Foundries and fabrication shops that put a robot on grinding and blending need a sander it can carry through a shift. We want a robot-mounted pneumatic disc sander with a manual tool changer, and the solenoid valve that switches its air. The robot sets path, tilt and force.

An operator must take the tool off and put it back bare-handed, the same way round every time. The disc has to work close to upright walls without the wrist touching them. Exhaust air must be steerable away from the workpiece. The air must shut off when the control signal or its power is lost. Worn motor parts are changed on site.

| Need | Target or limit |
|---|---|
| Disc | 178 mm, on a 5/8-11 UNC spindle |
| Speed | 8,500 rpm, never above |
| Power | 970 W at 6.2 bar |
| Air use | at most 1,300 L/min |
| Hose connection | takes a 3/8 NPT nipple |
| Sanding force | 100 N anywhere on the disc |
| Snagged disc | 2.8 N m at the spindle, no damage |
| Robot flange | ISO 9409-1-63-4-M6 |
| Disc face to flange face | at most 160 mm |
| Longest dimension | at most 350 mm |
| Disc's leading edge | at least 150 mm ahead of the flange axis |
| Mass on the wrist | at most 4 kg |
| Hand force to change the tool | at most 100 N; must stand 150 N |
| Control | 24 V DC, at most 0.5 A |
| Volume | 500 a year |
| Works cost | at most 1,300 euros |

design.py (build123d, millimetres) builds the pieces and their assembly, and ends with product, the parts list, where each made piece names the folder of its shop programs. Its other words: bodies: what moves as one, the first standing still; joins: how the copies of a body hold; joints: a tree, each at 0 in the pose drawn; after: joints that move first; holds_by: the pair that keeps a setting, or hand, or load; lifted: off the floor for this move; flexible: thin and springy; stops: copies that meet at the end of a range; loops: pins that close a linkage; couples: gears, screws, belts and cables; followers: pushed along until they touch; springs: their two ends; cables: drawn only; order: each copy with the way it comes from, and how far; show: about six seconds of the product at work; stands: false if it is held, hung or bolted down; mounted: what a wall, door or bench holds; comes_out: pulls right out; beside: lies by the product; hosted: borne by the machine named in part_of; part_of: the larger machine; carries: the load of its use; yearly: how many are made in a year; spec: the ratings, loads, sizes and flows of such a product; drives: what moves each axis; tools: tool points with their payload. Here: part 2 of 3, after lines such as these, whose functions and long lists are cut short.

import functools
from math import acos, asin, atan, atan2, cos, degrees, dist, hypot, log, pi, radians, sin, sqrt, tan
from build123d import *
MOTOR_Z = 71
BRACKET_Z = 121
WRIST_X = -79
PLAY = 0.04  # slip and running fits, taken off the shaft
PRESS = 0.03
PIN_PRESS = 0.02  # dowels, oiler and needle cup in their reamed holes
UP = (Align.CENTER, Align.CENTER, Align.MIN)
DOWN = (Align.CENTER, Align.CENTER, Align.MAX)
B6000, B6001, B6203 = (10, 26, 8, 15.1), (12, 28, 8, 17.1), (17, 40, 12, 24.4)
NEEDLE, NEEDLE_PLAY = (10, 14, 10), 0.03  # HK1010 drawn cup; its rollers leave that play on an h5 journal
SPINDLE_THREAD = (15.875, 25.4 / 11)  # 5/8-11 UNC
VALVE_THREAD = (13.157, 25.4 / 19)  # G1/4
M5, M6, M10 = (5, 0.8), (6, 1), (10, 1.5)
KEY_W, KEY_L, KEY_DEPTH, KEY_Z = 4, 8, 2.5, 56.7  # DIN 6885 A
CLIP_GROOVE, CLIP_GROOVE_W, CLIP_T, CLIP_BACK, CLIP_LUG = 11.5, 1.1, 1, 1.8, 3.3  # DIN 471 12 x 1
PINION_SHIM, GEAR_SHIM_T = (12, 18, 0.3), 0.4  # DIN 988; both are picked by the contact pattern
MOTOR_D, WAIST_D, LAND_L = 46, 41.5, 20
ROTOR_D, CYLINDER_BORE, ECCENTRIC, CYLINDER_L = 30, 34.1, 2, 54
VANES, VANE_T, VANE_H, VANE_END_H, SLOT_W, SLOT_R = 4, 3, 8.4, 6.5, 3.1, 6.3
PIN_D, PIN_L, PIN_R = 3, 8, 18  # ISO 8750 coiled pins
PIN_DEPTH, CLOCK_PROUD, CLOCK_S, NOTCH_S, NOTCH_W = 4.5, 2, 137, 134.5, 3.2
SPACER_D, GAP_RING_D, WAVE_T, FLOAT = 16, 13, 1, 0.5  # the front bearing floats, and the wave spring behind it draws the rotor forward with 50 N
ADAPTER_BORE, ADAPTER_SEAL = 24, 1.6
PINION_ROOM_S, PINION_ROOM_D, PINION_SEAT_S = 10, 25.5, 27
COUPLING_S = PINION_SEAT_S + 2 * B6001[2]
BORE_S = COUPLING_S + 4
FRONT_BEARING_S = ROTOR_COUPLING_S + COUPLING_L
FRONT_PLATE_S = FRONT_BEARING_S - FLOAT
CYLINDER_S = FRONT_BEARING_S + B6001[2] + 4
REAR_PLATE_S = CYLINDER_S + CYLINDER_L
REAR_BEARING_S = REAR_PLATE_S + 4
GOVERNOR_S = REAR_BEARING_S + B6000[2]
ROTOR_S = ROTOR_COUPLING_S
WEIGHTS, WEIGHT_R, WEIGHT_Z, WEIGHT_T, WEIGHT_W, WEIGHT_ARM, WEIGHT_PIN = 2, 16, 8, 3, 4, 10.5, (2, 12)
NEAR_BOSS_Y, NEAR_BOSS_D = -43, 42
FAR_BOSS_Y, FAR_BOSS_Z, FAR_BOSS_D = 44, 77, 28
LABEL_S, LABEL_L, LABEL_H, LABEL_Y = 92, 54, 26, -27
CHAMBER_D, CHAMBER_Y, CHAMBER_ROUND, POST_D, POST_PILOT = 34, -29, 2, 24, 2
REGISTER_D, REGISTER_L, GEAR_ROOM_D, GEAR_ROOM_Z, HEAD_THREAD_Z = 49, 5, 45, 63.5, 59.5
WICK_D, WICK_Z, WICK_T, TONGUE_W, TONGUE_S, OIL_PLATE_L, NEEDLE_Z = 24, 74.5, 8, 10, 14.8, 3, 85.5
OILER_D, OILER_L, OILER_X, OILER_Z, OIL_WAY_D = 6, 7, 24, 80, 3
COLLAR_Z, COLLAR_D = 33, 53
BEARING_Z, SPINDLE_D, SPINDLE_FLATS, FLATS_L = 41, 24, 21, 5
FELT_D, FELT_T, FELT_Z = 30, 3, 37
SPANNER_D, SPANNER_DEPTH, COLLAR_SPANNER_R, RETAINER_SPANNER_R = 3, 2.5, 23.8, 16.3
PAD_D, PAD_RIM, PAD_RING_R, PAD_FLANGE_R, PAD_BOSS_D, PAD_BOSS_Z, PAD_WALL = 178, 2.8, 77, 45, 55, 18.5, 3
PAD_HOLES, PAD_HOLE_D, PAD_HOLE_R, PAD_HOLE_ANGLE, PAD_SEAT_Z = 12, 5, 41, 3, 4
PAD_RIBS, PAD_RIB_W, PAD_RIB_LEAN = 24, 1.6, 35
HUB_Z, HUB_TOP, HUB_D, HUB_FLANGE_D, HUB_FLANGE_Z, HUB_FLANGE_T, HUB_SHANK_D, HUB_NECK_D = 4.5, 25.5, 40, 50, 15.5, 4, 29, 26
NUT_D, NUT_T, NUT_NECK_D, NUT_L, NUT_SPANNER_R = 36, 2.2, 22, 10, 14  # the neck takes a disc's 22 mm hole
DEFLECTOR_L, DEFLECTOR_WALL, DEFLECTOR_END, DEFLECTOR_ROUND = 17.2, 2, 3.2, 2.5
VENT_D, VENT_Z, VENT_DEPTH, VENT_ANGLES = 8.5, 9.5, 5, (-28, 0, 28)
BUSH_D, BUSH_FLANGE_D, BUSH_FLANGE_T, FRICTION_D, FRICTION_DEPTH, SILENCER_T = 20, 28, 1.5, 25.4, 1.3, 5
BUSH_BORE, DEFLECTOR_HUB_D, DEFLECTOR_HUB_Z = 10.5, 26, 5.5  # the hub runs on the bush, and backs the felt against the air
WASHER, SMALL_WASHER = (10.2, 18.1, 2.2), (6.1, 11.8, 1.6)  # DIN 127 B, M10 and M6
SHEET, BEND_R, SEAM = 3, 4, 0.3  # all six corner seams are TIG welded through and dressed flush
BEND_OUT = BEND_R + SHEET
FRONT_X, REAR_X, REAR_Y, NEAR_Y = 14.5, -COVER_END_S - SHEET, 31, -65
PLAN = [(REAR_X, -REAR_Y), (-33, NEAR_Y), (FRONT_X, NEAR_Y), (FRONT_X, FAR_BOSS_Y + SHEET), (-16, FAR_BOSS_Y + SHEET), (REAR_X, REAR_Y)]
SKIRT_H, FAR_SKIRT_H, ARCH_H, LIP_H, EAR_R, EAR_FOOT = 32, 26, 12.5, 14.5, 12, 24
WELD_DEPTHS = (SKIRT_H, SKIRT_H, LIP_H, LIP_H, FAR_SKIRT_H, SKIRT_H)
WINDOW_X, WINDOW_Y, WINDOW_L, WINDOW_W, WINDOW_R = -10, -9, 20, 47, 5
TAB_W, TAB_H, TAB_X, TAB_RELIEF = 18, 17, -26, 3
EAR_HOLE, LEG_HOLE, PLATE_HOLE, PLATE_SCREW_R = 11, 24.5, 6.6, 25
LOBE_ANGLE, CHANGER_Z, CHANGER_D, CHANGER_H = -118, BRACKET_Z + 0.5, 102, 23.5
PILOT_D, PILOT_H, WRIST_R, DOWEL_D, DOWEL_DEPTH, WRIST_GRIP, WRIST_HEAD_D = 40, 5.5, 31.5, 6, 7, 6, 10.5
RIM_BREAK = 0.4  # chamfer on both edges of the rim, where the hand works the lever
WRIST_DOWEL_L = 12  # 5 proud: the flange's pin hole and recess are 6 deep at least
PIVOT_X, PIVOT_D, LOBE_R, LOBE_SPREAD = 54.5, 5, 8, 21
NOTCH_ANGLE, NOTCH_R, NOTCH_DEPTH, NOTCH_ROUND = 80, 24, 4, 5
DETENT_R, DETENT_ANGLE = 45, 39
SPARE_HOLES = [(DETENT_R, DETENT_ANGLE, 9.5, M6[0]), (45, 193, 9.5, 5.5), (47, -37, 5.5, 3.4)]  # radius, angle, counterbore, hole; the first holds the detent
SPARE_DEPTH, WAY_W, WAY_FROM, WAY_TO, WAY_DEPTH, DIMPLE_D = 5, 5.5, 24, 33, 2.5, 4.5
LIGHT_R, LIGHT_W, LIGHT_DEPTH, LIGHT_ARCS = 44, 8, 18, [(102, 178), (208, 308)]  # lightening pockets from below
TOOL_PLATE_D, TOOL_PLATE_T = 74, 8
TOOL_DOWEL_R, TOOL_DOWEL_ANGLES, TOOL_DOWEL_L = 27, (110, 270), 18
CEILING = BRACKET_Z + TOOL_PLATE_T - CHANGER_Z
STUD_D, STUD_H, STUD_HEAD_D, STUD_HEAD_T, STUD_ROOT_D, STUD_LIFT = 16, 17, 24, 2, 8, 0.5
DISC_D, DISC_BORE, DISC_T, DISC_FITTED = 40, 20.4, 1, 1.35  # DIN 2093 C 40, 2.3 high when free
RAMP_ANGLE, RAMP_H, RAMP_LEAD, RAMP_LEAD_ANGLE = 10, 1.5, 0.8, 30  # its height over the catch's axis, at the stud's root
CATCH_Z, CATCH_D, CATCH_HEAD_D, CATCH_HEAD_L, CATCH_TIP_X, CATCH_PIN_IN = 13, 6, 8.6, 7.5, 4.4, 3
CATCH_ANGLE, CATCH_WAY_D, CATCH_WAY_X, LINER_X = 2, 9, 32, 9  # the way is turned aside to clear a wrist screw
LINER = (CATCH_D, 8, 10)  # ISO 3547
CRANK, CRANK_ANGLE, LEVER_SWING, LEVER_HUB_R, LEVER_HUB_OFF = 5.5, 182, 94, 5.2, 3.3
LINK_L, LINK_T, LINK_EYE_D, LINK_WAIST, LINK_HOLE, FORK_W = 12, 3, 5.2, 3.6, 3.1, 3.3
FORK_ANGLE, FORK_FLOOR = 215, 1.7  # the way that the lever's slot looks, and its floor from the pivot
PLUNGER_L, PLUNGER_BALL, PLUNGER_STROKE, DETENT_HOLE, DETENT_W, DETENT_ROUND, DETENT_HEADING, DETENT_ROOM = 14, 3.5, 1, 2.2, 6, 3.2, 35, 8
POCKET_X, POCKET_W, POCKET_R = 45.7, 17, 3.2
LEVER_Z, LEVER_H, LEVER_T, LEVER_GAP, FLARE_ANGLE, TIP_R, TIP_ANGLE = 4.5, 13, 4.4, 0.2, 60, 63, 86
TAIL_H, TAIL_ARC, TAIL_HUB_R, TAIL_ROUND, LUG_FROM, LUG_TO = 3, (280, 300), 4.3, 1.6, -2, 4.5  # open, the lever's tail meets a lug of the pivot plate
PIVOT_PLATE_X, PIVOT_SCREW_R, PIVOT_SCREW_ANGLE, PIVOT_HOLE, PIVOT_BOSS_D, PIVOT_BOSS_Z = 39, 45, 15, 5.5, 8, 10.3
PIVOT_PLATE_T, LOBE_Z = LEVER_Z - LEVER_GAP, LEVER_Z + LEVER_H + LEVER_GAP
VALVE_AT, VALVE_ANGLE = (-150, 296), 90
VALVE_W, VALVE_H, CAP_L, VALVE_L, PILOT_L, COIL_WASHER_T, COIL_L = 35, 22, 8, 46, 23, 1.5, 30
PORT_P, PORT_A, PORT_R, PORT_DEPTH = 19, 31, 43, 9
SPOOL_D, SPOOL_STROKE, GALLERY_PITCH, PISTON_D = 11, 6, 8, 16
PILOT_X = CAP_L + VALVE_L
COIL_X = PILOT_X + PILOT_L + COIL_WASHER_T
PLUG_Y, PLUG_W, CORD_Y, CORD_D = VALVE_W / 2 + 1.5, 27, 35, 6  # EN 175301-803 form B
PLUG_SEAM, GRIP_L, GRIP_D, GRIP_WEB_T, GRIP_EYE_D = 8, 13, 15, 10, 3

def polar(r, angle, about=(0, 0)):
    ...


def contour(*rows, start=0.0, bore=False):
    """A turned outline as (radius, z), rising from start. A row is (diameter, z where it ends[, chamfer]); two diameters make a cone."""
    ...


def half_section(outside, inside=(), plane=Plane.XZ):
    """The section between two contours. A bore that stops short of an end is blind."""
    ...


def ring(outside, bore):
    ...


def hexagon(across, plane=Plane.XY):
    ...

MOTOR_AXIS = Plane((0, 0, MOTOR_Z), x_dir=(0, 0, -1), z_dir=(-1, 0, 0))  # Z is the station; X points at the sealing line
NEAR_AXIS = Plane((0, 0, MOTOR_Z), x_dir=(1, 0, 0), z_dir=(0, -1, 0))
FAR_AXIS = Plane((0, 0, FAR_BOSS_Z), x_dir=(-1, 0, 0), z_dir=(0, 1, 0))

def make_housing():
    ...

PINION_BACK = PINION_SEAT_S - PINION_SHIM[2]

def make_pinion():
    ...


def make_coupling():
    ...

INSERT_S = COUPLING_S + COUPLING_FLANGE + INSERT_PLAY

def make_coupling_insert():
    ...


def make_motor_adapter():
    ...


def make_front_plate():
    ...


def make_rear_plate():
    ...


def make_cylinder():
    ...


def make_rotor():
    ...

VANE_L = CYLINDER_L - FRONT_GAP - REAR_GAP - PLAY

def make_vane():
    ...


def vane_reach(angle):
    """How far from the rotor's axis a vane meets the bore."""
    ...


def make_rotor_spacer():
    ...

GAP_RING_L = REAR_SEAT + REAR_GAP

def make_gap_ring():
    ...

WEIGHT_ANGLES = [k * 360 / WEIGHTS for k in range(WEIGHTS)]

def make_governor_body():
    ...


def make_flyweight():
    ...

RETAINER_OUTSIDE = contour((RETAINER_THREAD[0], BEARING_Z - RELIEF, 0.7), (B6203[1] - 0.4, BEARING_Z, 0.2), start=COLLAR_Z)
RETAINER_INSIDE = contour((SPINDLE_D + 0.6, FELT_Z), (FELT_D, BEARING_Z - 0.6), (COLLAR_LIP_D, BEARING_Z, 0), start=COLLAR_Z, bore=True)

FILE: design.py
def make_retainer():
    with BuildPart() as retainer:
        revolve(half_section(RETAINER_OUTSIDE, RETAINER_INSIDE), Axis.Z)
        with Locations((RETAINER_SPANNER_R, 0, COLLAR_Z), (-RETAINER_SPANNER_R, 0, COLLAR_Z)):
            Cylinder(SPANNER_D / 2, SPANNER_DEPTH, align=UP, mode=Mode.SUBTRACT)
    return retainer.part


def make_gear_shim():
    with BuildPart() as shim:
        extrude(ring(COLLAR_D, REGISTER_D + 0.2), GEAR_SHIM_T)
    return shim.part


def make_felt_seal():
    with BuildPart() as seal:
        extrude(ring(FELT_D + 2, SPINDLE_D), FELT_T)
    return seal.part


def make_wick():
    with BuildPart() as wick:
        with BuildSketch():
            Circle(WICK_D / 2)
            Rectangle(TONGUE_S, TONGUE_W, align=(Align.MAX, Align.CENTER))
            Circle(NEEDLE[0] / 2, mode=Mode.SUBTRACT)
        extrude(amount=WICK_T)
    return wick.part


OIL_PLATE_OUTSIDE = contour((WICK_D + 2 * PRESS, OIL_PLATE_L))
OIL_PLATE_INSIDE = contour((WICK_D - 3, OIL_PLATE_L - 1, 0), (NEEDLE[1] + 1, OIL_PLATE_L, 0), bore=True)


def make_oil_plate():
    with BuildPart() as plate:
        revolve(half_section(OIL_PLATE_OUTSIDE, OIL_PLATE_INSIDE), Axis.Z)
    return plate.part


HUB_OUTSIDE = contour((HUB_SHANK_D, HUB_FLANGE_Z - PAD_WALL, 0), (HUB_NECK_D, HUB_FLANGE_Z, 0), (HUB_FLANGE_D, HUB_FLANGE_Z + HUB_FLANGE_T, 0),
                      ((HUB_D + 3, HUB_D), HUB_FLANGE_Z + HUB_FLANGE_T + 1.5), (HUB_D, HUB_TOP, 0.6), start=HUB_Z)
HUB_THREAD_Z = PAD_SEAT_Z - NUT_T + NUT_L + 0.7
HUB_INSIDE = contour((NUT_NECK_D + 0.4, HUB_THREAD_Z), (SPINDLE_THREAD[0], HUB_TOP, 0), start=HUB_Z, bore=True)


def make_pad_hub():
    with BuildPart() as hub:
        revolve(half_section(HUB_OUTSIDE, HUB_INSIDE), Axis.Z)
    return hub.part


def pad_section():
    boss, rim, sleeve, floor = PAD_BOSS_D / 2, PAD_D / 2, HUB_SHANK_D / 2 + PAD_WALL, HUB_FLANGE_Z - PAD_WALL
    with BuildSketch(Plane.XZ) as section:
        with BuildLine():
            Polyline((boss + 0.2, 11.5), (boss, PAD_BOSS_Z), (HUB_FLANGE_D / 2, PAD_BOSS_Z), (HUB_FLANGE_D / 2, HUB_FLANGE_Z), (HUB_NECK_D / 2, HUB_FLANGE_Z),
                     (HUB_NECK_D / 2, floor), (HUB_SHANK_D / 2, floor), (HUB_SHANK_D / 2, HUB_Z), (HUB_SHANK_D / 2 + 0.1, PAD_SEAT_Z), (sleeve - 0.3, PAD_SEAT_Z),
                     (sleeve, floor), (boss - PAD_WALL, floor), (boss - PAD_WALL + 0.1, 11))
            RadiusArc((boss - PAD_WALL + 0.1, 11), (boss + 4, 4.2), -7.2)
            Polyline((boss + 4, 4.2), (PAD_FLANGE_R - 1.5, 3.1), (PAD_FLANGE_R + 0.5, 2.2), (PAD_RING_R - 0.3, 1), (PAD_RING_R, 0), (rim, 0), (rim - 0.1, PAD_RIM - 0.8), (rim - 0.9, PAD_RIM),
                     (PAD_RING_R + 0.2, 3.3), (PAD_RING_R, 3.5), (PAD_FLANGE_R + 0.2, 4.6), (PAD_FLANGE_R - 0.4, 5.8), (boss + 4.4, 7.1))
            RadiusArc((boss + 4.4, 7.1), (boss + 0.2, 11.5), 4.5)
        make_face()
    return section.sketch


def make_pad():
    with BuildPart() as pad:
        revolve(pad_section(), Axis.Z)
        # slanted ribs stiffen the face and fan air under the disc
        with BuildSketch():
            with PolarLocations(PAD_FLANGE_R + 1, PAD_RIBS, start_angle=7):
                Rectangle(PAD_RING_R - PAD_FLANGE_R + 5, PAD_RIB_W, rotation=PAD_RIB_LEAN, align=(Align.MIN, Align.CENTER))
        extrude(amount=2.6)
        # and straight ones run in between the holes, from the flange to the hub
        with BuildSketch(Plane.XZ, mode=Mode.PRIVATE) as gusset:
            Polygon((PAD_FLANGE_R + 3, 0), (PAD_FLANGE_R + 3, 3), (PAD_BOSS_D / 2 + 2, 6), (PAD_BOSS_D / 2 - 1, HUB_FLANGE_Z - 1), (HUB_SHANK_D / 2 + 1, HUB_FLANGE_Z - 1),
                    (HUB_SHANK_D / 2 + 1, PAD_SEAT_Z + 0.5), (NUT_D / 2 + 1, PAD_SEAT_Z + 0.5), align=None)
        with PolarLocations(0, PAD_HOLES, start_angle=PAD_HOLE_ANGLE + 180 / PAD_HOLES):
            add(extrude(gusset.sketch, PAD_RIB_W / 2, both=True, mode=Mode.PRIVATE))
        with PolarLocations(PAD_HOLE_R, PAD_HOLES, start_angle=PAD_HOLE_ANGLE):
            Cone(PAD_HOLE_D / 2 - 0.15, PAD_HOLE_D / 2 + 0.05, 8, align=UP, mode=Mode.SUBTRACT)
    return pad.part


NUT_OUTSIDE, NUT_INSIDE = contour((NUT_D, NUT_T), (NUT_NECK_D, NUT_L)), contour((SPINDLE_THREAD[0], NUT_L, 0), bore=True)


def make_flange_nut():
    with BuildPart() as nut:
        revolve(half_section(NUT_OUTSIDE, NUT_INSIDE), Axis.Z)
        with Locations((NUT_SPANNER_R, 0), (-NUT_SPANNER_R, 0)):
            Hole(2)
    return nut.part


# ---------------------------------------------------------------- exhaust
DEFLECTOR_OUTSIDE = contour((NEAR_BOSS_D, DEFLECTOR_L, 0))
DEFLECTOR_BORE = NEAR_BOSS_D - 2 * DEFLECTOR_WALL
DEFLECTOR_INSIDE = contour((DEFLECTOR_BORE, DEFLECTOR_HUB_Z), (BUSH_D, DEFLECTOR_L - FRICTION_DEPTH, 0), (FRICTION_D, DEFLECTOR_L, 0), bore=True)


def make_deflector():
    with BuildPart() as deflector:
        revolve(half_section(DEFLECTOR_OUTSIDE, DEFLECTOR_INSIDE), Axis.Z)
        extrude(ring(DEFLECTOR_BORE, DEFLECTOR_HUB_D), DEFLECTOR_L - DEFLECTOR_END, mode=Mode.SUBTRACT)
        fillet(deflector.edges().group_by(Axis.Z)[-1].sort_by(SortBy.LENGTH)[-1], DEFLECTOR_ROUND)
        with Locations(*[Plane((*polar(NEAR_BOSS_D / 2, angle), VENT_Z), z_dir=(*polar(1, angle), 0)) for angle in VENT_ANGLES]):
            Cylinder(VENT_D / 2, VENT_DEPTH, align=DOWN, mode=Mode.SUBTRACT)
    return deflector.part


BUSH_L = NEAR_BOSS_Y - NEAR_Y - SHEET + POST_PILOT + 0.5
BUSH_OUTSIDE = contour((BUSH_D - 2 * PLAY, BUSH_L - BUSH_FLANGE_T, 0.3), (BUSH_FLANGE_D, BUSH_L, 0.3))
BUSH_INSIDE = contour((BUSH_BORE, BUSH_L, 0.3), bore=True)


def make_deflector_bush():
    with BuildPart() as bush:
        revolve(half_section(BUSH_OUTSIDE, BUSH_INSIDE), Axis.Z)
    return bush.part


def make_silencer_felt():
    with BuildPart() as felt:
        extrude(ring(DEFLECTOR_BORE + 0.8, BUSH_D + 0.4), SILENCER_T)
    return felt.part


# ---------------------------------------------------------------- bracket, its top face at z = 0
def bracket_side(k):
    """Side k of the plan: its first corner, its heading, its length, and the tangents of half the turn at each end."""
    heading = lambda i: degrees(atan2(PLAN[(i + 1) % 6][1] - PLAN[i % 6][1], PLAN[(i + 1) % 6][0] - PLAN[i % 6][0]))
    mitre = lambda i: tan(radians((heading(i) - heading(i - 1)) % 360 / 2))
    return PLAN[k], heading(k), dist(PLAN[k], PLAN[(k + 1) % 6]), mitre(k), mitre(k + 1)


def seam_at(mitre, angle):
    """How far from an outer corner the bend ends, when it has come round by that angle."""
    closed = BEND_R * sin(radians(angle)) if angle and mitre > 0.5 else -SEAM
    return (BEND_OUT - closed) * mitre + SEAM


def bracket_flange(k):
    """The flat part of side k, seen from outside: X along the side, Y up from the top face."""
    corner, _, length, first, last = bracket_side(k)
    a, b, top = seam_at(first, 90), length - seam_at(last, 90), -BEND_OUT
    with BuildSketch() as flange:
        if k in (0, 4):  # the arched skirts
            with BuildLine():
                low = (a, -SKIRT_H if k == 0 else -FAR_SKIRT_H)
                Polyline(low, (a, top), (b, top), (b, -SKIRT_H))
                ThreePointArc((b, -SKIRT_H), (length / 2, -ARCH_H), low)
            make_face()
        elif k == 1:  # the near ear
            hole = (-corner[0], MOTOR_Z - BRACKET_Z)
            Polygon((a, top), (a, -SKIRT_H), (EAR_FOOT, hole[1] - EAR_R), (b, hole[1] - EAR_R), (b, top), align=None)
            fillet(flange.vertices().group_by(Axis.Y)[0], EAR_R - 1)
        elif k == 2:  # the front lip
            Polygon((a, top), (a, -LIP_H), (b, -LIP_H), (b, top), align=None)
        elif k == 3:  # the far ear
            hole = (corner[0], FAR_BOSS_Z - BRACKET_Z)
            with BuildLine():
                Polyline((0, hole[1]), (0, -LIP_H - SEAM), (a, -LIP_H - SEAM), (a, top), (b, top), (b, hole[1]))
                ThreePointArc((b, hole[1]), (b / 2, hole[1] - b / 2), (0, hole[1]))
            make_face()
        else:  # the rear leg
            hole = (length / 2, MOTOR_Z - BRACKET_Z)
            with BuildLine():
                Polyline((a, hole[1]), (a, top), (b, top), (b, hole[1]))
                ThreePointArc((b, hole[1]), (hole[0], hole[1] - (b - a) / 2), (a, hole[1]))
            make_face()
        if k % 2:
            with Locations(hole):
                Circle((LEG_HOLE if k == 5 else EAR_HOLE) / 2, mode=Mode.SUBTRACT)
    return flange.sketch


def bracket_top():
    """The flat top, inside the bends, with the window and the tool plate's holes."""
    corners = []
    for k in range(6):
        corner, heading, length, first, last = bracket_side(k)
        corners += [polar(BEND_OUT, heading + 90, polar(along, heading, corner)) for along in (seam_at(first, 0), length - seam_at(last, 0))]
    with BuildSketch() as top:
        Polygon(*corners, align=None)
        with Locations((WINDOW_X, WINDOW_Y)):
            RectangleRounded(WINDOW_L, WINDOW_W, WINDOW_R, mode=Mode.SUBTRACT)
        with Locations((TAB_X, WINDOW_Y)):
            Rectangle(WINDOW_L / 2, TAB_W, align=(Align.MIN, Align.CENTER), mode=Mode.SUBTRACT)
        with Locations(*[(TAB_X + 4, WINDOW_Y + side * (TAB_W + TAB_RELIEF) / 2) for side in (-1, 1)]):
            SlotOverall(14, TAB_RELIEF, mode=Mode.SUBTRACT)
        with Locations((WRIST_X, 0)):
            with PolarLocations(PLATE_SCREW_R, 4, start_angle=45):
                Circle(PLATE_HOLE / 2, mode=Mode.SUBTRACT)
    return top.sketch


def bend_section(at, angle, a, b):
    """A bend's section from a to b along its line, when it has come round by angle. at: the plane of the flange's outer face."""
    centre = at.origin - at.z_dir * BEND_OUT - at.y_dir * BEND_OUT
    out = at.y_dir * cos(radians(angle)) + at.z_dir * sin(radians(angle))
    return Face(Wire.make_polygon([centre + out * r + at.x_dir * s for r, s in ((BEND_R, a), (BEND_R, b), (BEND_OUT, b), (BEND_OUT, a))]))


def make_bracket():
    with BuildPart() as bracket:
        extrude(bracket_top(), SHEET, dir=(0, 0, -1))
        for k in range(6):
            corner, heading, length, first, last = bracket_side(k)
            face = Plane((*corner, 0), x_dir=(*polar(1, heading), 0), z_dir=(*polar(1, heading - 90), 0))
            line = Axis(face.origin - (face.y_dir + face.z_dir) * BEND_OUT, face.x_dir)
            for angle in (0, 45):  # each bend closes on the corner in two steps, which leave the punch its room; the weld fills them
                revolve(bend_section(face, angle, seam_at(first, angle), length - seam_at(last, angle)), line, 45)
            extrude(face * bracket_flange(k), SHEET, dir=-face.z_dir)
        # the tab in the window hangs over the head's neck
        face = Plane((TAB_X + BEND_OUT, WINDOW_Y - TAB_W / 2, 0), x_dir=(0, 1, 0), z_dir=(1, 0, 0))
        revolve(bend_section(face, 0, 0, TAB_W), Axis((TAB_X, 0, -BEND_OUT), (0, 1, 0)), 90)
        extrude(bend_section(face, 90, 0, TAB_W), TAB_H - BEND_OUT, dir=(0, 0, -1))
        with Locations(*[(WRIST_X + x, y) for x, y in TOOL_DOWELS]):
            Hole((DOWEL_D + PIN_PRESS) / 2)
    return bracket.part


def make_corner_weld(k):
    """The weld metal in corner k, as dressed. It is drawn about that corner, with side k along X."""
    mitre = bracket_side(k)[3]
    opening = 180 - 2 * degrees(atan(mitre))
    face = Plane((0, 0, 0), x_dir=(1, 0, 0), z_dir=(0, -1, 0))
    middle = Plane((0, 0, 0), x_dir=(0, 0, 1), z_dir=(*polar(1, opening / 2 - 90), 0))
    with BuildPart() as weld:
        for angle in (0, 45):
            revolve(bend_section(face, angle, 0, seam_at(mitre, angle)), Axis((0, BEND_OUT, -BEND_OUT), (1, 0, 0)), 45)
        extrude(bend_section(face, 90, 0, seam_at(mitre, 90)), WELD_DEPTHS[k] - BEND_OUT, dir=(0, 0, -1))
        with BuildSketch():
            root = (seam_at(mitre, 0), BEND_OUT)
            Polygon((BEND_OUT * mitre, BEND_OUT), root, polar(1, opening / 2 + 90, root), align=None)
        extrude(amount=SHEET, dir=(0, 0, -1))
        split(bisect_by=middle)
        mirror(about=middle)
        with BuildSketch():
            Polygon((0, 0), (SKIRT_H, 0), polar(SKIRT_H, opening / 2), polar(SKIRT_H, opening), align=None)
            fillet(vertices().sort_by_distance((0, 0))[0], SHEET)
        extrude(amount=SKIRT_H, dir=(0, 0, -1), mode=Mode.INTERSECT)
    return weld.part


# ---------------------------------------------------------------- tool changer
RIM_R = CHANGER_D / 2
WRIST_SCREWS = [polar(WRIST_R, 45 + 90 * k - LOBE_ANGLE) for k in range(4)]
WRIST_DOWEL = polar(WRIST_R, -LOBE_ANGLE)
WAY_ANGLES = [angle - LOBE_ANGLE for angle in (90, 180, 270)]
DIMPLES = [polar(WAY_FROM, angle - LOBE_ANGLE) for angle in (0, 45, 135, 225, 315)]
TOOL_DOWELS = [polar(TOOL_DOWEL_R, angle) for angle in TOOL_DOWEL_ANGLES]
TOOL_DOWEL_HOLES = [polar(TOOL_DOWEL_R, angle - LOBE_ANGLE) for angle in TOOL_DOWEL_ANGLES]
DETENT, LUG_Z = polar(DETENT_R, DETENT_ANGLE), LEVER_Z + TAIL_H
PLUNGER_Z = LUG_Z + LEVER_GAP
CATCH_AXIS = Plane((0, 0, CATCH_Z), x_dir=(0, 0, -1), z_dir=(*polar(1, CATCH_ANGLE), 0))
PIVOT_SCREWS = [polar(PIVOT_SCREW_R, side * PIVOT_SCREW_ANGLE) for side in (-1, 1)]
PLATE_SCREWS = [polar(PLATE_SCREW_R, 45 + 90 * k) for k in range(4)]
CSK_M5 = 11.2  # ISO 10642
PLATE_SEAT_D, STUD_SEAT_Z = TOOL_PLATE_D + 0.6, CEILING + STUD_H + 0.5
CHANGER_INSIDE = contour((PLATE_SEAT_D, CEILING), (STUD_D, STUD_SEAT_Z), (STUD_D, STUD_SEAT_Z, 0), bore=True)


def lobe_outline():
    foot = polar(RIM_R, LOBE_SPREAD)
    touch = degrees(atan2(foot[1], foot[0] - PIVOT_X) - acos(LOBE_R / dist(foot, (PIVOT_X, 0))))
    nose = [polar(LOBE_R, angle, (PIVOT_X, 0)) for angle in (-touch, 0, touch)]
    with BuildSketch() as lobe:
        with BuildLine():
            Polyline(nose[2], foot, (PIVOT_PLATE_X, foot[1]), (PIVOT_PLATE_X, -foot[1]), (foot[0], -foot[1]), nose[0])
            ThreePointArc(*nose)
        make_face()
    return lobe.sketch


def changer_outline(lobed):
    with BuildSketch() as outline:
        Circle(RIM_R)
        with Locations(polar(RIM_R - NOTCH_DEPTH + NOTCH_R, NOTCH_ANGLE)):
            Circle(NOTCH_R, mode=Mode.SUBTRACT)
        fillet(outline.vertices().filter_by(lambda v: v.Y > RIM_R / 2), NOTCH_ROUND)
        if lobed:
            add(lobe_outline())
            fillet(outline.vertices().filter_by(lambda v: abs(v.X - polar(RIM_R, LOBE_SPREAD)[0]) < 0.01), 10)
        else:
            with Locations((POCKET_X, 0)):
                RectangleRounded(20, POCKET_W, POCKET_R, align=(Align.MIN, Align.CENTER), mode=Mode.SUBTRACT)
    return outline.sketch


def light_pocket(first, last):
    middle = Edge.make_three_point_arc(*[polar(LIGHT_R, angle) for angle in (first, (first + last) / 2, last)])
    with BuildSketch() as pocket:
        SlotArc(middle, LIGHT_W)
    return pocket.sketch


def detent_room():
    """The tongue's pocket. It flares, as the lever goes in along the catch's way and opens about its pivot."""
    sides = [(CATCH_ANGLE, -90), (DETENT_HEADING + 25, 90)]
    with BuildSketch() as room:
        with BuildLine():
            first, last = [polar(DETENT_ROOM / 2, heading + turn, DETENT) for heading, turn in sides]
            Polyline(first, polar(2 * DETENT_ROOM, sides[0][0], first), polar(2 * DETENT_ROOM, sides[1][0], last), last)
            RadiusArc(last, first, -DETENT_ROOM / 2)
        make_face()
    return room.sketch


def make_changer_body():
    with BuildPart() as body:
        extrude(changer_outline(False), LOBE_Z)
        extrude(Plane.XY.offset(LOBE_Z) * changer_outline(True), CHANGER_H - LOBE_Z)
        levels = body.edges().group_by(Axis.Z)
        chamfer(levels[0] + levels[-1], RIM_BREAK)
        revolve(half_section(contour((PILOT_D - PLAY, CHANGER_H + PILOT_H), start=CHANGER_H - 1)), Axis.Z)
        # from below: the seats of tool plate, stud, dowels and pivot plate
        revolve(half_section(CHANGER_INSIDE), Axis.Z, mode=Mode.SUBTRACT)
        with Locations(*TOOL_DOWEL_HOLES):
            Cylinder((DOWEL_D + 0.1) / 2, CEILING + DOWEL_DEPTH + 1, align=UP, mode=Mode.SUBTRACT)
            with Locations((0, 0, CEILING)):
                Cone(DOWEL_D / 2 + 0.55, DOWEL_D / 2, 0.55, align=UP, mode=Mode.SUBTRACT)
        extrude(detent_room(), PLUNGER_Z, dir=(0, 0, 1), mode=Mode.SUBTRACT)
        with Locations((PIVOT_PLATE_X - 0.3, 0)):
            Box(CHANGER_D, CHANGER_D, PIVOT_PLATE_T, align=(Align.MIN, Align.CENTER, Align.MIN), mode=Mode.SUBTRACT)
        with Locations(*PIVOT_SCREWS):
            Cylinder(PIVOT_BOSS_D / 2, PIVOT_BOSS_Z + 0.5, align=UP, mode=Mode.SUBTRACT)
        with Locations(*WRIST_SCREWS):
            Cylinder(WRIST_HEAD_D / 2, CHANGER_H - WRIST_GRIP, align=UP, mode=Mode.SUBTRACT)
            Hole(PLATE_HOLE / 2)
        for first, last in LIGHT_ARCS:
            extrude(light_pocket(first, last), LIGHT_DEPTH, dir=(0, 0, 1), mode=Mode.SUBTRACT)
        # the catch's way
        for d, start in ((CATCH_D + 0.4, 0), (LINER[1] - PIN_PRESS, LINER_X), (CATCH_WAY_D, CATCH_WAY_X)):
            with Locations(CATCH_AXIS.offset(start)):
                Cylinder(d / 2, RIM_R - start, align=UP, mode=Mode.SUBTRACT)
        # from above
        with Locations((PIVOT_X, 0)):
            Hole(PIVOT_D / 2)
        with Locations(*[(*at, CHANGER_H) for at in PIVOT_SCREWS]):
            CounterSinkHole(PIVOT_HOLE / 2, CSK_M5 / 2, counter_sink_angle=90)
        for r, angle, head, hole in SPARE_HOLES:
            with Locations((*polar(r, angle), CHANGER_H)):
                CounterBoreHole(hole / 2, head / 2, SPARE_DEPTH)
        with Locations((*WRIST_DOWEL, CHANGER_H)):
            Cylinder((DOWEL_D - PIN_PRESS) / 2, DOWEL_DEPTH, align=DOWN, mode=Mode.SUBTRACT)
        with BuildSketch(Plane.XY.offset(CHANGER_H)):
            for angle in WAY_ANGLES:
                with Locations(polar((WAY_FROM + WAY_TO) / 2, angle)):
                    SlotCenterToCenter(WAY_TO - WAY_FROM, WAY_W, rotation=angle)
            with Locations(*DIMPLES):
                Circle(DIMPLE_D / 2)
        extrude(amount=-WAY_DEPTH, mode=Mode.SUBTRACT)
    return body.part


def lug_outline():
    with BuildSketch() as lug:
        with Locations((PIVOT_X - LOBE_R, LUG_FROM)):
            Rectangle(LOBE_R - TAIL_HUB_R - LEVER_GAP, LUG_TO - LUG_FROM, align=(Align.MIN, Align.MIN))
        fillet(lug.vertices().group_by(Axis.X)[-1], TAIL_ROUND + 0.1)
    return lug.sketch


def make_pivot_plate():
    with BuildPart() as plate:
        extrude(lobe_outline(), PIVOT_PLATE_T)
        extrude(lug_outline(), LUG_Z)
        with Locations(*PIVOT_SCREWS):
            Cylinder((PIVOT_BOSS_D - PLAY) / 2, PIVOT_BOSS_Z, align=UP)
            Hole(M5[0] / 2)
        with Locations((PIVOT_X, 0)):
            Hole((PIVOT_D - PIN_PRESS) / 2)
    return plate.part


HUB_CENTRE, CRANK_PIN, CRANK_PIN_Z = polar(LEVER_HUB_OFF, CRANK_ANGLE), polar(CRANK, CRANK_ANGLE), LEVER_H - 0.2 - PIN_L
LEVER_DETENT = (DETENT[0] - PIVOT_X, DETENT[1])
TAIL_CORNERS = [polar(LOBE_R, angle) for angle in TAIL_ARC]


def lever_outline(tailed):
    """About the pivot. The inner face lies on the body's rim, and the tip flares out over the finger notch."""
    on_rim = lambda r, angle: polar(r, angle, (-PIVOT_X, 0))
    tip, outer, nose = on_rim(TIP_R, TIP_ANGLE), RIM_R + LEVER_T, (LOBE_R - LEVER_HUB_R, 0)
    flare = TIP_ANGLE + 55  # the heading at the tip
    normal = lambda a, b, shrink: degrees(atan2(b[1] - a[1], b[0] - a[0]) - acos(shrink / dist(a, b)))  # of the tangent from one circle to the next
    back = normal(HUB_CENTRE, TAIL_CORNERS[0], LEVER_HUB_R) if tailed else normal(HUB_CENTRE, nose, 0)
    front = normal(TAIL_CORNERS[1], nose, -LEVER_HUB_R) if tailed else back
    with BuildSketch() as outline:
        with BuildLine():
            if tailed:
                Line(polar(LEVER_HUB_R, back, HUB_CENTRE), TAIL_CORNERS[0])
                RadiusArc(*TAIL_CORNERS, -LOBE_R)
            Line(TAIL_CORNERS[1] if tailed else polar(LEVER_HUB_R, back, HUB_CENTRE), polar(LEVER_HUB_R, front, nose))
            ThreePointArc(polar(LEVER_HUB_R, front, nose), polar(LEVER_HUB_R, 0, nose), polar(LEVER_HUB_R, 30, nose))
            ThreePointArc(polar(LEVER_HUB_R, 30, nose), on_rim(outer + 1.6, 14), on_rim(outer, 27))
            ThreePointArc(on_rim(outer, 27), on_rim(outer, 45), on_rim(outer, FLARE_ANGLE))
            ThreePointArc(on_rim(outer, FLARE_ANGLE), on_rim(outer + 2.2, FLARE_ANGLE + 12.5), polar(LEVER_T / 2, flare - 90, tip))
            ThreePointArc(*[polar(LEVER_T / 2, flare + turn, tip) for turn in (-90, 0, 90)])
            ThreePointArc(polar(LEVER_T / 2, flare + 90, tip), on_rim(RIM_R + 2.2, FLARE_ANGLE + 14), on_rim(RIM_R, FLARE_ANGLE))
            ThreePointArc(on_rim(RIM_R, FLARE_ANGLE), on_rim(RIM_R, 35), on_rim(RIM_R, 9))
            RadiusArc(on_rim(RIM_R, 9), polar(LEVER_HUB_R, 130, HUB_CENTRE), 6)
            ThreePointArc(*[polar(LEVER_HUB_R, angle, HUB_CENTRE) for angle in (130, 200, back)])
        make_face()
        if tailed:
            with Locations(LEVER_DETENT):
                Circle(DETENT_W / 2)
                Rectangle(RIM_R + LEVER_T / 2 - DETENT_R, DETENT_W, rotation=DETENT_HEADING, align=(Align.MIN, Align.CENTER))
            fillet(outline.vertices().sort_by_distance(on_rim(RIM_R, DETENT_ANGLE))[:2], DETENT_ROUND)
    return outline.sketch


# The lug's room under the hub: along the hub, round the corner, and out along the face that meets the lug
TAIL_ROOT_ANGLE = LEVER_SWING + 180 - degrees(asin((LUG_FROM + TAIL_ROUND) / (TAIL_HUB_R + TAIL_ROUND)))
TAIL_CENTRE = polar(TAIL_HUB_R + TAIL_ROUND, TAIL_ROOT_ANGLE)
TAIL_FACE = polar(TAIL_ROUND, LEVER_SWING - 90, TAIL_CENTRE)
TAIL_PATH = [(-TAIL_HUB_R, LOBE_R - 1), (-TAIL_HUB_R, 0), polar(TAIL_HUB_R, TAIL_ROOT_ANGLE), TAIL_FACE, polar(LOBE_R / 2, LEVER_SWING + 180, TAIL_FACE)]


def lug_room():
    with BuildSketch() as room:
        with BuildLine():
            Polyline(TAIL_PATH[3], TAIL_PATH[4], (-LOBE_R - 1, TAIL_PATH[4][1]), (-LOBE_R - 1, TAIL_PATH[0][1]), TAIL_PATH[0], TAIL_PATH[1])
            RadiusArc(TAIL_PATH[1], TAIL_PATH[2], -TAIL_HUB_R)
            RadiusArc(TAIL_PATH[2], TAIL_PATH[3], TAIL_ROUND)
        make_face()
    return room.sketch


def make_lever():
    with BuildPart() as lever:
        extrude(lever_outline(True), TAIL_H, dir=(0, 0, 1))
        extrude(Plane.XY.offset(TAIL_H) * lever_outline(False), LEVER_H - TAIL_H, dir=(0, 0, 1))
        extrude(lug_room(), TAIL_H + LEVER_GAP, dir=(0, 0, 1), mode=Mode.SUBTRACT)
        Hole((PIVOT_D + PLAY) / 2)
        with Locations(Location((*polar(FORK_FLOOR, FORK_ANGLE), CATCH_Z - LEVER_Z), FORK_ANGLE)):
            Box(LOBE_R, 2 * LOBE_R, FORK_W, align=(Align.MIN, Align.CENTER, Align.CENTER), mode=Mode.SUBTRACT)
        with Locations((*CRANK_PIN, CRANK_PIN_Z)):
            Cylinder(PIN_D / 2, LEVER_H, align=UP, mode=Mode.SUBTRACT)
        with Locations(LEVER_DETENT):
            Hole(DETENT_HOLE / 2)
    return lever.part


def catch_pin_x(swing):
    """Where the catch's pin stands along its way, with the lever open by so much."""
    x, y = polar(CRANK, CRANK_ANGLE - swing - CATCH_ANGLE, polar(PIVOT_X, -CATCH_ANGLE))
    return x - sqrt(LINK_L ** 2 - y ** 2)


def link_outline():
    with BuildSketch() as outline:
        Rectangle(LINK_L, LINK_WAIST, align=(Align.MIN, Align.CENTER))
        with Locations((0, 0), (LINK_L, 0)):
            Circle(LINK_EYE_D / 2)
        fillet(outline.vertices().filter_by(lambda v: abs(v.Y) > 1), 2)
    return outline.sketch


def make_link():
    with BuildPart() as link:
        extrude(link_outline(), LINK_T / 2, both=True)
        with Locations((0, 0), (LINK_L, 0)):
            Hole(LINK_HOLE / 2)
    return link.part


def ramp_h(x):
    """The height of the ramp, and of the stud's flank, over the catch's axis, so far from the stud's."""
    return RAMP_H + (x - STUD_ROOT_D / 2) * tan(radians(RAMP_ANGLE))


# the catch is drawn along Z from the stud's axis, with its ramp toward -X
CATCH_PIN_X = catch_pin_x(0)
CATCH_END, CATCH_TRAVEL, FORK_X = CATCH_PIN_X + CATCH_PIN_IN, catch_pin_x(LEVER_SWING) - CATCH_PIN_X, CATCH_PIN_X - LINK_EYE_D / 2 - 0.4
CATCH_OUTSIDE = contour((CATCH_D - PLAY, CATCH_END - CATCH_HEAD_L), (CATCH_HEAD_D, CATCH_END, 0.3), start=CATCH_TIP_X)
RAMP_FROM, RAMP_TO = CATCH_TIP_X + RAMP_LEAD, STUD_D
RAMP = [(-ramp_h(RAMP_TO), RAMP_TO), (-ramp_h(RAMP_FROM), RAMP_FROM), polar(2 * RAMP_LEAD, RAMP_LEAD_ANGLE - 90, (-ramp_h(RAMP_FROM), RAMP_FROM))]


def make_catch():
    with BuildPart() as catch:
        revolve(half_section(CATCH_OUTSIDE), Axis.Z)
        with BuildSketch(Plane.XZ):
            Polygon(*RAMP, (RAMP[0][0], RAMP[2][1]), align=None)
        extrude(amount=CATCH_D, both=True, mode=Mode.SUBTRACT)
        with Locations((0, 0, FORK_X)):
            Box(FORK_W, 2 * CATCH_HEAD_D, CATCH_HEAD_L, align=UP, mode=Mode.SUBTRACT)
        with Locations(Plane((0, 0, CATCH_PIN_X), z_dir=(1, 0, 0))):
            Cylinder(PIN_D / 2, 2 * CATCH_HEAD_D, mode=Mode.SUBTRACT)
    return catch.part


GROOVE_Z, STUD_FIT = CATCH_Z - CEILING, STUD_D - PLAY  # the catch bears on the groove's upper flank, and draws the stud up
STUD_FOOT, GROOVE_FLOOR = STUD_LIFT - TOOL_PLATE_T, GROOVE_Z - CATCH_D / 2 - 0.4
FLANK_FROM, FLANK_TO = GROOVE_Z + ramp_h(STUD_ROOT_D / 2), GROOVE_Z + ramp_h(STUD_FIT / 2)

STUD_OUTSIDE = contour((STUD_HEAD_D, STUD_FOOT + STUD_HEAD_T, 0.3), (STUD_FIT, GROOVE_FLOOR, 0), (STUD_ROOT_D, FLANK_FROM), ((STUD_ROOT_D, STUD_FIT), FLANK_TO), (STUD_FIT, STUD_H, 1), start=STUD_FOOT)


def make_pull_stud():
    with BuildPart() as stud:
        revolve(half_section(STUD_OUTSIDE), Axis.Z)
    return stud.part


TOOL_PLATE_OUTSIDE = contour((TOOL_PLATE_D, TOOL_PLATE_T, 0.8))
TOOL_PLATE_INSIDE = contour((DISC_D + 0.5, STUD_LIFT + STUD_HEAD_T + DISC_FITTED), (STUD_D, TOOL_PLATE_T), bore=True)


def make_tool_plate():
    with BuildPart() as plate:
        revolve(half_section(TOOL_PLATE_OUTSIDE, TOOL_PLATE_INSIDE), Axis.Z)
        with Locations(*PLATE_SCREWS):
            Hole(M6[0] / 2)
        with Locations(*TOOL_DOWELS):
            Hole((DOWEL_D - PIN_PRESS) / 2)
    return plate.part


# ---------------------------------------------------------------- bought parts
def cap_screw(d, length):
    head, key = {6: (10, 5), 10: (16, 8)}[d]
    with BuildPart() as screw:
        revolve(half_section(contour((d, 0, 0.6), (head, d, 0), start=-length)), Axis.Z)
        chamfer(screw.edges().group_by(Axis.Z)[-1], head / 18)
        extrude(hexagon(key, Plane.XY.offset(d)), -0.55 * d, mode=Mode.SUBTRACT)
    return screw.part


def countersunk_screw(d, length, head, key):
    with BuildPart() as screw:
        revolve(half_section(contour((d, (d - head) / 2, d / 10), ((d, head), 0), start=-length)), Axis.Z)
        extrude(hexagon(key), -0.44 * d, mode=Mode.SUBTRACT)
    return screw.part


def dowel(d, length, bore=0):
    with BuildPart() as pin:
        revolve(half_section(contour((d, length, d / 10)), contour((bore, length, 0), bore=True) if bore else ()), Axis.Z)
    return pin.part


def inner_ring(bore, outside, width, shoulder):
    with BuildPart() as race:
        extrude(ring(shoulder, bore), width)
    return race.part


def outer_ring(bore, outside, width, shoulder):
    """With its balls and shields, which stand back from the faces."""
    land = outside - (shoulder - bore)
    with BuildPart() as race:
        revolve(half_section(contour((outside, width, 0.3)), contour((land, 0.3, 0), (shoulder + 0.1, width - 0.3, 0), (land, width, 0), bore=True)), Axis.Z)
    return race.part


def o_ring(bore, cord):
    with BuildPart() as seal:
        Torus((bore + cord) / 2, cord / 2)
    return seal.part


def make_needle_bearing():
    with BuildPart() as bearing:
        revolve(half_section(contour((NEEDLE[1], NEEDLE[2])), contour((NEEDLE[0] + NEEDLE_PLAY, NEEDLE[2]), bore=True)), Axis.Z)
    return bearing.part


def make_wave_spring():
    with BuildPart() as spring:
        extrude(ring(B6001[1] - 0.4, ADAPTER_BORE - 0.5), WAVE_T)
    return spring.part


def make_disc_spring():
    inner, outer, land = DISC_BORE / 2, DISC_D / 2, 0.6
    with BuildPart() as spring:
        with BuildSketch(Plane.XZ):
            Polygon((inner, 0), (inner + land, 0), (outer, DISC_FITTED - DISC_T), (outer, DISC_FITTED), (outer - land, DISC_FITTED), (inner, DISC_T), align=None)
        revolve(axis=Axis.Z)
    return spring.part


def split_washer(bore, outside, thickness):
    with BuildPart() as washer:
        extrude(ring(outside, bore), thickness)
        Box(outside, 0.8, 2 * thickness, rotation=(0, 0, 50), align=(Align.MIN, Align.CENTER, Align.CENTER), mode=Mode.SUBTRACT)
    return washer.part


def make_pinion_shim():
    with BuildPart() as shim:
        extrude(ring(PINION_SHIM[1], PINION_SHIM[0] + 0.1), PINION_SHIM[2])
    return shim.part


def make_key():
    with BuildPart() as key:
        with BuildSketch(Plane.YZ):
            SlotOverall(KEY_L, KEY_W, rotation=90)
        extrude(amount=KEY_W)
    return key.part


def make_clip():
    inner = CLIP_GROOVE / 2
    with BuildPart() as clip:
        with BuildSketch():
            with Locations((-CLIP_BACK / 4, 0)):
                Circle(inner + 3 * CLIP_BACK / 4)
            with Locations(*[polar(inner + CLIP_LUG / 2, side * 18) for side in (-1, 1)]):
                Circle(CLIP_LUG / 2 + 0.1)
                Circle(CLIP_LUG / 4, mode=Mode.SUBTRACT)
            Circle(inner, mode=Mode.SUBTRACT)
            Rectangle(CLIP_GROOVE, CLIP_BACK, align=(Align.MIN, Align.CENTER), mode=Mode.SUBTRACT)
        extrude(amount=CLIP_T)
    return clip.part


def make_liner():
    with BuildPart() as bush:
        revolve(half_section(contour((LINER[1], LINER[2], 0.3)), contour((LINER[0], LINER[2], 0.2), bore=True)), Axis.Z)
    return bush.part


def make_plunger_case():
    with BuildPart() as case:
        revolve(half_section(contour((M6[0], PLUNGER_L, 0.5)), contour((PLUNGER_BALL + PLAY, PLUNGER_BALL + 0.1, 0), bore=True)), Axis.Z)
        extrude(hexagon(3, Plane.XY.offset(PLUNGER_L)), -2.5, mode=Mode.SUBTRACT)
    return case.part


def make_plunger_ball():
    with BuildPart() as ball:
        Sphere(PLUNGER_BALL / 2)
    return ball.part


def make_oiler():
    with BuildPart() as oiler:
        revolve(half_section(contour((OILER_D, OILER_L)), contour((2.5, OILER_L), start=OILER_L - 1.5, bore=True)), Axis.Z)
    return oiler.part


def make_label():
    with BuildPart() as label:
        with BuildSketch():
            RectangleRounded(LABEL_L - 2, LABEL_H - 2, 2)
        extrude(amount=0.2)
    return label.part


def along_valve(x, y=0):
    return Plane((x, y, VALVE_H / 2), x_dir=(0, 1, 0), z_dir=(1, 0, 0))


def valve_port(x, side):
    return Plane((x, side * VALVE_W / 2, VALVE_H / 2), x_dir=(1, 0, 0), z_dir=(0, side, 0))


CAP_SCREWS = [(-13, -6.5), (13, 6.5)]


def make_valve_body():
    with BuildPart() as body:
        with BuildSketch(along_valve(CAP_L)):
            RectangleRounded(VALVE_W, VALVE_H, 0.8)
            Circle(SPOOL_D / 2, mode=Mode.SUBTRACT)
        extrude(amount=VALVE_L)
        with Locations(*[along_valve(PORT_A + k * GALLERY_PITCH) for k in (-1, 0, 1)]):
            Cylinder(9, 4.5, mode=Mode.SUBTRACT)
        with Locations(valve_port(PORT_P, -1), valve_port(PORT_R, -1)):
            Cylinder(VALVE_THREAD[0] / 2, PORT_DEPTH + 2, align=DOWN, mode=Mode.SUBTRACT)
        with Locations(valve_port(PORT_A, 1)):
            CounterBoreHole(4.5, VALVE_THREAD[0] / 2, PORT_DEPTH - 1, PORT_DEPTH + 2)
        with Locations((PORT_A - 14, 9), (PORT_A + 14, 9)):
            Hole(2.1)
        with Locations(*[valve_port(PORT_A + side * 17, -1).move(Location((0, 0, side * 8.5))) for side in (-1, 1)]):
            Cylinder(1.5, 6, align=DOWN, mode=Mode.SUBTRACT)
        with Locations((PORT_A + 15, VALVE_W / 2, VALVE_H)):
            Box(6, 4, 4, mode=Mode.SUBTRACT)
        with Locations((PORT_A, -1, VALVE_H)):
            Box(29, 11, 0.6, mode=Mode.SUBTRACT)
    return body.part


def make_valve_cap():
    with BuildPart() as cap:
        with BuildSketch(along_valve(0)):
            RectangleRounded(VALVE_W, VALVE_H, 0.8)
        extrude(amount=CAP_L)
        chamfer(cap.edges().group_by(Axis.X)[0], 0.6)
        with BuildSketch(along_valve(0)):
            with Locations(*[(-1.25 * y, 1.35 * z) for y, z in CAP_SCREWS]):
                RectangleRounded(14, 12, 3.5)
        extrude(amount=CAP_L / 2, mode=Mode.SUBTRACT)
    return cap.part


def make_valve_screw():
    with BuildPart() as head:
        Cylinder(2.8, 2.4, align=UP)
        fillet(head.edges().group_by(Axis.Z)[-1], 1.2)
        with Locations((0, 0, 2.4)):
            for turn in (0, 90):
                Box(3, 0.7, 2, rotation=(0, 0, turn), mode=Mode.SUBTRACT)
    return head.part


def make_valve_pilot():
    with BuildPart() as pilot:
        with BuildSketch(along_valve(PILOT_X)):
            RectangleRounded(VALVE_W, VALVE_H, 0.8)
        extrude(amount=PILOT_L)
        with Locations(along_valve(PILOT_X)):
            Cylinder(PISTON_D / 2, SPOOL_STROKE + 4, align=UP, mode=Mode.SUBTRACT)
    return pilot.part


def make_valve_spool():
    """At rest it joins A to R and shuts P; the pilot's piston pushes it toward the end cap, which joins P to A."""
    land, groove = SPOOL_D - PLAY, PORT_A - 2.5
    with BuildPart() as spool:
        revolve(half_section(contour((land, groove), (5, groove + 11), (land, PILOT_X + SPOOL_STROKE), (PISTON_D - PLAY, PILOT_X + SPOOL_STROKE + 4), start=CAP_L + SPOOL_STROKE + 1)), Axis.Z)
    return spool.part


def make_coil_washer():
    with BuildPart() as washer:
        with BuildSketch(along_valve(PILOT_X + PILOT_L)):
            RectangleRounded(VALVE_W, VALVE_H, 0.8)
        extrude(amount=COIL_WASHER_T)
    return washer.part


def make_valve_coil():
    with BuildPart() as coil:
        with BuildSketch(along_valve(COIL_X, 1)):
            RectangleRounded(VALVE_W - 2, VALVE_H, 1.2)
        extrude(amount=COIL_L)
        with BuildSketch(along_valve(COIL_X + COIL_L, -2)):  # the fluted nut
            Circle(9.5)
            with PolarLocations(9.8, 12):
                Circle(1.5, mode=Mode.SUBTRACT)
        extrude(amount=7)
    return coil.part


def make_plug_gasket():
    with BuildPart() as gasket:
        with Locations((COIL_X + COIL_L / 2, (VALVE_W / 2 + PLUG_Y) / 2, VALVE_H / 2)):
            Box(COIL_L - 1, PLUG_Y - VALVE_W / 2, VALVE_H - 1)
    return gasket.part


def make_cable_plug():
    with BuildPart() as plug:
        with Locations((COIL_X + COIL_L / 2, PLUG_Y + PLUG_W / 2, VALVE_H / 2)):
            Box(COIL_L - 1, PLUG_W, VALVE_H - 1)
        fillet(plug.edges().filter_by(Axis.Y), 1.2)
        with Locations(*[(COIL_X + COIL_L / 2, PLUG_Y + 5 + 3.5 * k, VALVE_H - 0.5) for k in range(5)]):
            Box(20, 1.6, 1, mode=Mode.SUBTRACT)
        with Locations((COIL_X + 0.5, PLUG_Y + PLUG_W - PLUG_SEAM, VALVE_H / 2)):
            Box(0.8, 0.5, VALVE_H, mode=Mode.SUBTRACT)
        # the cord's grip: a round nose, and a web with an eye for a marker
        root = COIL_X + COIL_L - 0.5
        with Locations(along_valve(root, CORD_Y)):
            Cone(GRIP_D / 2, GRIP_D / 2 - 0.7, GRIP_L, align=UP)
        with Locations((root, CORD_Y, VALVE_H / 2)):
            Box(GRIP_L - 2, PLUG_Y + PLUG_W - CORD_Y + 1, GRIP_WEB_T, align=(Align.MIN, Align.MIN, Align.CENTER))
        with Locations((root + GRIP_EYE_D, CORD_Y + GRIP_D / 2 + 0.5, VALVE_H / 2)):
            Hole(GRIP_EYE_D / 2)
        with Locations(along_valve(root + GRIP_L, CORD_Y)):
            Cylinder(CORD_D / 2, GRIP_L - 3, align=DOWN, mode=Mode.SUBTRACT)
    return plug.part


def make_air_coupling():
    with BuildPart() as plug:
        revolve(half_section(contour((VALVE_THREAD[0], 2), (14, 10, 0), (12, 19), ((12, 9), 20.5), (9, 23), ((9, 12), 24.5), (12, 26.5), (10, 32), start=1 - PORT_DEPTH)), Axis.Z)
        extrude(hexagon(15, Plane.XY.offset(2)), 8)
        Hole(7.4 / 2)
    return plug.part


def make_valve_silencer():
    with BuildPart() as silencer:
        revolve(half_section(contour((VALVE_THREAD[0], 2), (15.5, 11, 0.8), start=1 - PORT_DEPTH), contour((9, 8), start=1 - PORT_DEPTH, bore=True)), Axis.Z)
        extrude(hexagon(16, Plane.XY.offset(2)), 6)
        Cylinder(4.5, 8, align=UP, mode=Mode.SUBTRACT)
        with Locations((0, 0, 11)):
            Cylinder(6, 0.5, align=DOWN, mode=Mode.SUBTRACT)
    return silencer.part


# ---------------------------------------------------------------- places
ROTOR_ANGLE = 45
VANE_ANGLES = [ROTOR_ANGLE + k * 360 / VANES for k in range(VANES)]
CHANGER = Location((WRIST_X, 0, CHANGER_Z), LOBE_ANGLE)
TOOL_PLATE = Pos(WRIST_X, 0, BRACKET_Z)
VALVE = Location(VALVE_AT, VALVE_ANGLE)
CATCH, LEVER = CHANGER * CATCH_AXIS.location, CHANGER * Pos(PIVOT_X, 0, LEVER_Z)
LINK_ENDS = [Vector(*polar(CATCH_PIN_X, CATCH_ANGLE), CATCH_Z), Vector(*polar(CRANK, CRANK_ANGLE, (PIVOT_X, 0)), CATCH_Z)]
BALL_Z = LUG_Z + sqrt(PLUNGER_BALL ** 2 - DETENT_HOLE ** 2) / 2
BALL_IN = BALL_Z - (PLUNGER_Z - PLUNGER_STROKE + PLUNGER_BALL / 2)  # seated, the ball is still pressed in so far
FLIP, LAID = Rot(180, 0, 0), Rot(0, 90, 0)


def motor(station, angle=0):
    return MOTOR_AXIS.location * Location((0, 0, station), angle)


def near(y):
    return NEAR_AXIS.offset(-y).location


def vane_place(angle):
    return motor(CYLINDER_S + (CYLINDER_L - VANE_L) / 2, angle) * Plane((vane_reach(angle), 0, 0), x_dir=(0, 0, 1), z_dir=(0, 1, 0)).location


def weight_place(angle):
    return motor(GOVERNOR_S + WEIGHT_Z, angle) * Pos(WEIGHT_R, 0) * Plane.XZ.location


def corner_place(k):
    return Location((*PLAN[k], BRACKET_Z), bracket_side(k)[1])


def point(place, *at):
    return list((place * Pos(*at)).position)


def way(place, *along):
    return list((place * Pos(*along)).position - place.position)


if __name__ == "__main__":
    inner_6001, outer_6001 = inner_ring(*B6001), outer_ring(*B6001)
    coupling, vane, flyweight, washer, valve_screw = make_coupling(), make_vane(), make_flyweight(), split_washer(*WASHER), make_valve_screw()
    coiled_pin, m6_screw, small_washer = dowel(PIN_D, PIN_L, 1.5), cap_screw(6, 12), split_washer(*SMALL_WASHER)
    tool_dowel, weight_pin, liner, pivot_screw = dowel(DOWEL_D, TOOL_DOWEL_L), dowel(*WEIGHT_PIN), make_liner(), countersunk_screw(5, 20, CSK_M5, 3)
    BEARING_6001_S = (PINION_SEAT_S, PINION_SEAT_S + B6001[2], FRONT_BEARING_S)
    assembly = Compound(children=[
        CHANGER * make_changer_body(),  # Changer body-1
        CHANGER * make_pivot_plate(),  # Pivot plate-1
        *[CHANGER * Pos(*at, CHANGER_H) * pivot_screw for at in PIVOT_SCREWS],  # Pivot screw
        CHANGER * Pos(PIVOT_X, 0, 0.3) * dowel(PIVOT_D, 22),  # Pivot pin-1
        LEVER * make_lever(),  # Lever-1
        CHANGER * Plane(LINK_ENDS[0], x_dir=LINK_ENDS[1] - LINK_ENDS[0], z_dir=(0, 0, 1)).location * make_link(),  # Link-1
        CATCH * make_catch(),  # Catch-1
        *[CATCH * Pos(0, 0, LINER_X + k * LINER[2]) * liner for k in range(2)],  # Catch bush
        CHANGER * Pos(*DETENT, PLUNGER_Z) * make_plunger_case(),  # Detent case-1
        CHANGER * Pos(*DETENT, BALL_Z) * make_plunger_ball(),  # Detent ball-1
        *[CHANGER * Pos(*at, CHANGER_H - WRIST_GRIP) * FLIP * m6_screw for at in WRIST_SCREWS],  # Wrist screw
        CHANGER * Pos(*WRIST_DOWEL, CHANGER_H - DOWEL_DEPTH) * dowel(DOWEL_D, WRIST_DOWEL_L),  # Wrist dowel-1
        TOOL_PLATE * make_tool_plate(),  # Tool plate-1
        *[TOOL_PLATE * Pos(*at, -SHEET) * tool_dowel for at in TOOL_DOWELS],  # Tool dowel
        TOOL_PLATE * Pos(0, 0, TOOL_PLATE_T) * make_pull_stud(),  # Pull stud-1
        TOOL_PLATE * Pos(0, 0, STUD_LIFT + STUD_HEAD_T) * make_disc_spring(),  # Disc spring-1
        *[TOOL_PLATE * Pos(*at, -SHEET) * FLIP * small_washer for at in PLATE_SCREWS],  # Plate washer
        *[TOOL_PLATE * Pos(*at, -SHEET - SMALL_WASHER[2]) * FLIP * m6_screw for at in PLATE_SCREWS],  # Plate screw
        Pos(0, 0, BRACKET_Z) * make_bracket(),  # Bracket-1
        *[corner_place(k) * make_corner_weld(2) for k in (2, 3)],  # Lip weld
        corner_place(1) * make_corner_weld(1),  # Near ear weld-1
        corner_place(4) * make_corner_weld(4),  # Far ear weld-1
        corner_place(0) * make_corner_weld(0),  # Near leg weld-1
        corner_place(5) * make_corner_weld(5),  # Far leg weld-1
        near(NEAR_Y) * washer,  # Split washer-1
        FAR_AXIS.offset(FAR_BOSS_Y + SHEET).location * washer,  # Split washer-2
        near(NEAR_Y - WASHER[2]) * cap_screw(10, 40),  # Long side screw-1
        FAR_AXIS.offset(FAR_BOSS_Y + SHEET + WASHER[2]).location * cap_screw(10, 20),  # Short side screw-1
        Location() * make_housing(),  # Housing-1
        near(LABEL_Y) * Pos(-LABEL_S, 0) * make_label(),  # Label-1
        Pos(OILER_X - OILER_L, 0, OILER_Z) * LAID * make_oiler(),  # Oiler-1
        near(NEAR_BOSS_Y) * Rot(0, 0, 5) * make_deflector(),  # Deflector-1
        near(NEAR_BOSS_Y - DEFLECTOR_HUB_Z + SILENCER_T) * make_silencer_felt(),  # Silencer felt-1
        near(NEAR_BOSS_Y + POST_PILOT + 0.5) * make_deflector_bush(),  # Deflector bush-1
        near(NEAR_BOSS_Y - DEFLECTOR_L + FRICTION_DEPTH - 0.8) * o_ring(BUSH_D, 2),  # Friction ring-1
        motor(0) * make_pinion(),  # Pinion-1
        motor(PINION_BACK) * make_pinion_shim(),  # Pinion shim-1
        *[motor(s) * inner_6001 for s in BEARING_6001_S],  # Bearing 6001 inner
        *[motor(s) * outer_6001 for s in BEARING_6001_S],  # Bearing 6001 outer
        motor(COUPLING_S) * coupling,  # Coupling-1
        motor(FRONT_BEARING_S) * FLIP * coupling,  # Coupling-2
        motor(INSERT_S) * make_coupling_insert(),  # Coupling insert-1
        motor(COUPLING_S) * make_motor_adapter(),  # Motor adapter-1
        motor(BORE_S + ADAPTER_SEAL / 2) * o_ring(28, 2),  # Adapter seal-1
        motor(FRONT_BEARING_S + B6001[2]) * make_wave_spring(),  # Wave spring-1
        motor(FRONT_PLATE_S) * make_front_plate(),  # Front plate-1
        motor(FRONT_BEARING_S + B6001[2]) * make_rotor_spacer(),  # Rotor spacer-1
        motor(ROTOR_S, ROTOR_ANGLE) * make_rotor(),  # Rotor-1
        *[vane_place(angle) * vane for angle in VANE_ANGLES],  # Vane
        motor(CYLINDER_S) * make_cylinder(),  # Cylinder-1
        *[motor(s - PIN_L / 2) * Pos(PIN_R, 0) * coiled_pin for s in (CYLINDER_S, REAR_PLATE_S)],  # Coiled pin
        motor(CLOCK_S) * Pos(MOTOR_D / 2 + CLOCK_PROUD - PIN_L, 0) * LAID * coiled_pin,  # Coiled pin-3
        CATCH * Pos(-PIN_L / 2, 0, CATCH_PIN_X) * LAID * coiled_pin,  # Coiled pin-4
        LEVER * Pos(*CRANK_PIN, CRANK_PIN_Z) * coiled_pin,  # Coiled pin-5
        motor(REAR_PLATE_S) * make_rear_plate(),  # Rear plate-1
        motor(REAR_BEARING_S - GAP_RING_L) * make_gap_ring(),  # Gap ring-1
        motor(REAR_BEARING_S) * inner_ring(*B6000),  # Bearing 6000 inner-1
        motor(REAR_BEARING_S) * outer_ring(*B6000),  # Bearing 6000 outer-1
        motor(GOVERNOR_S) * make_governor_body(),  # Governor body-1
        *[weight_place(angle) * flyweight for angle in WEIGHT_ANGLES],  # Flyweight
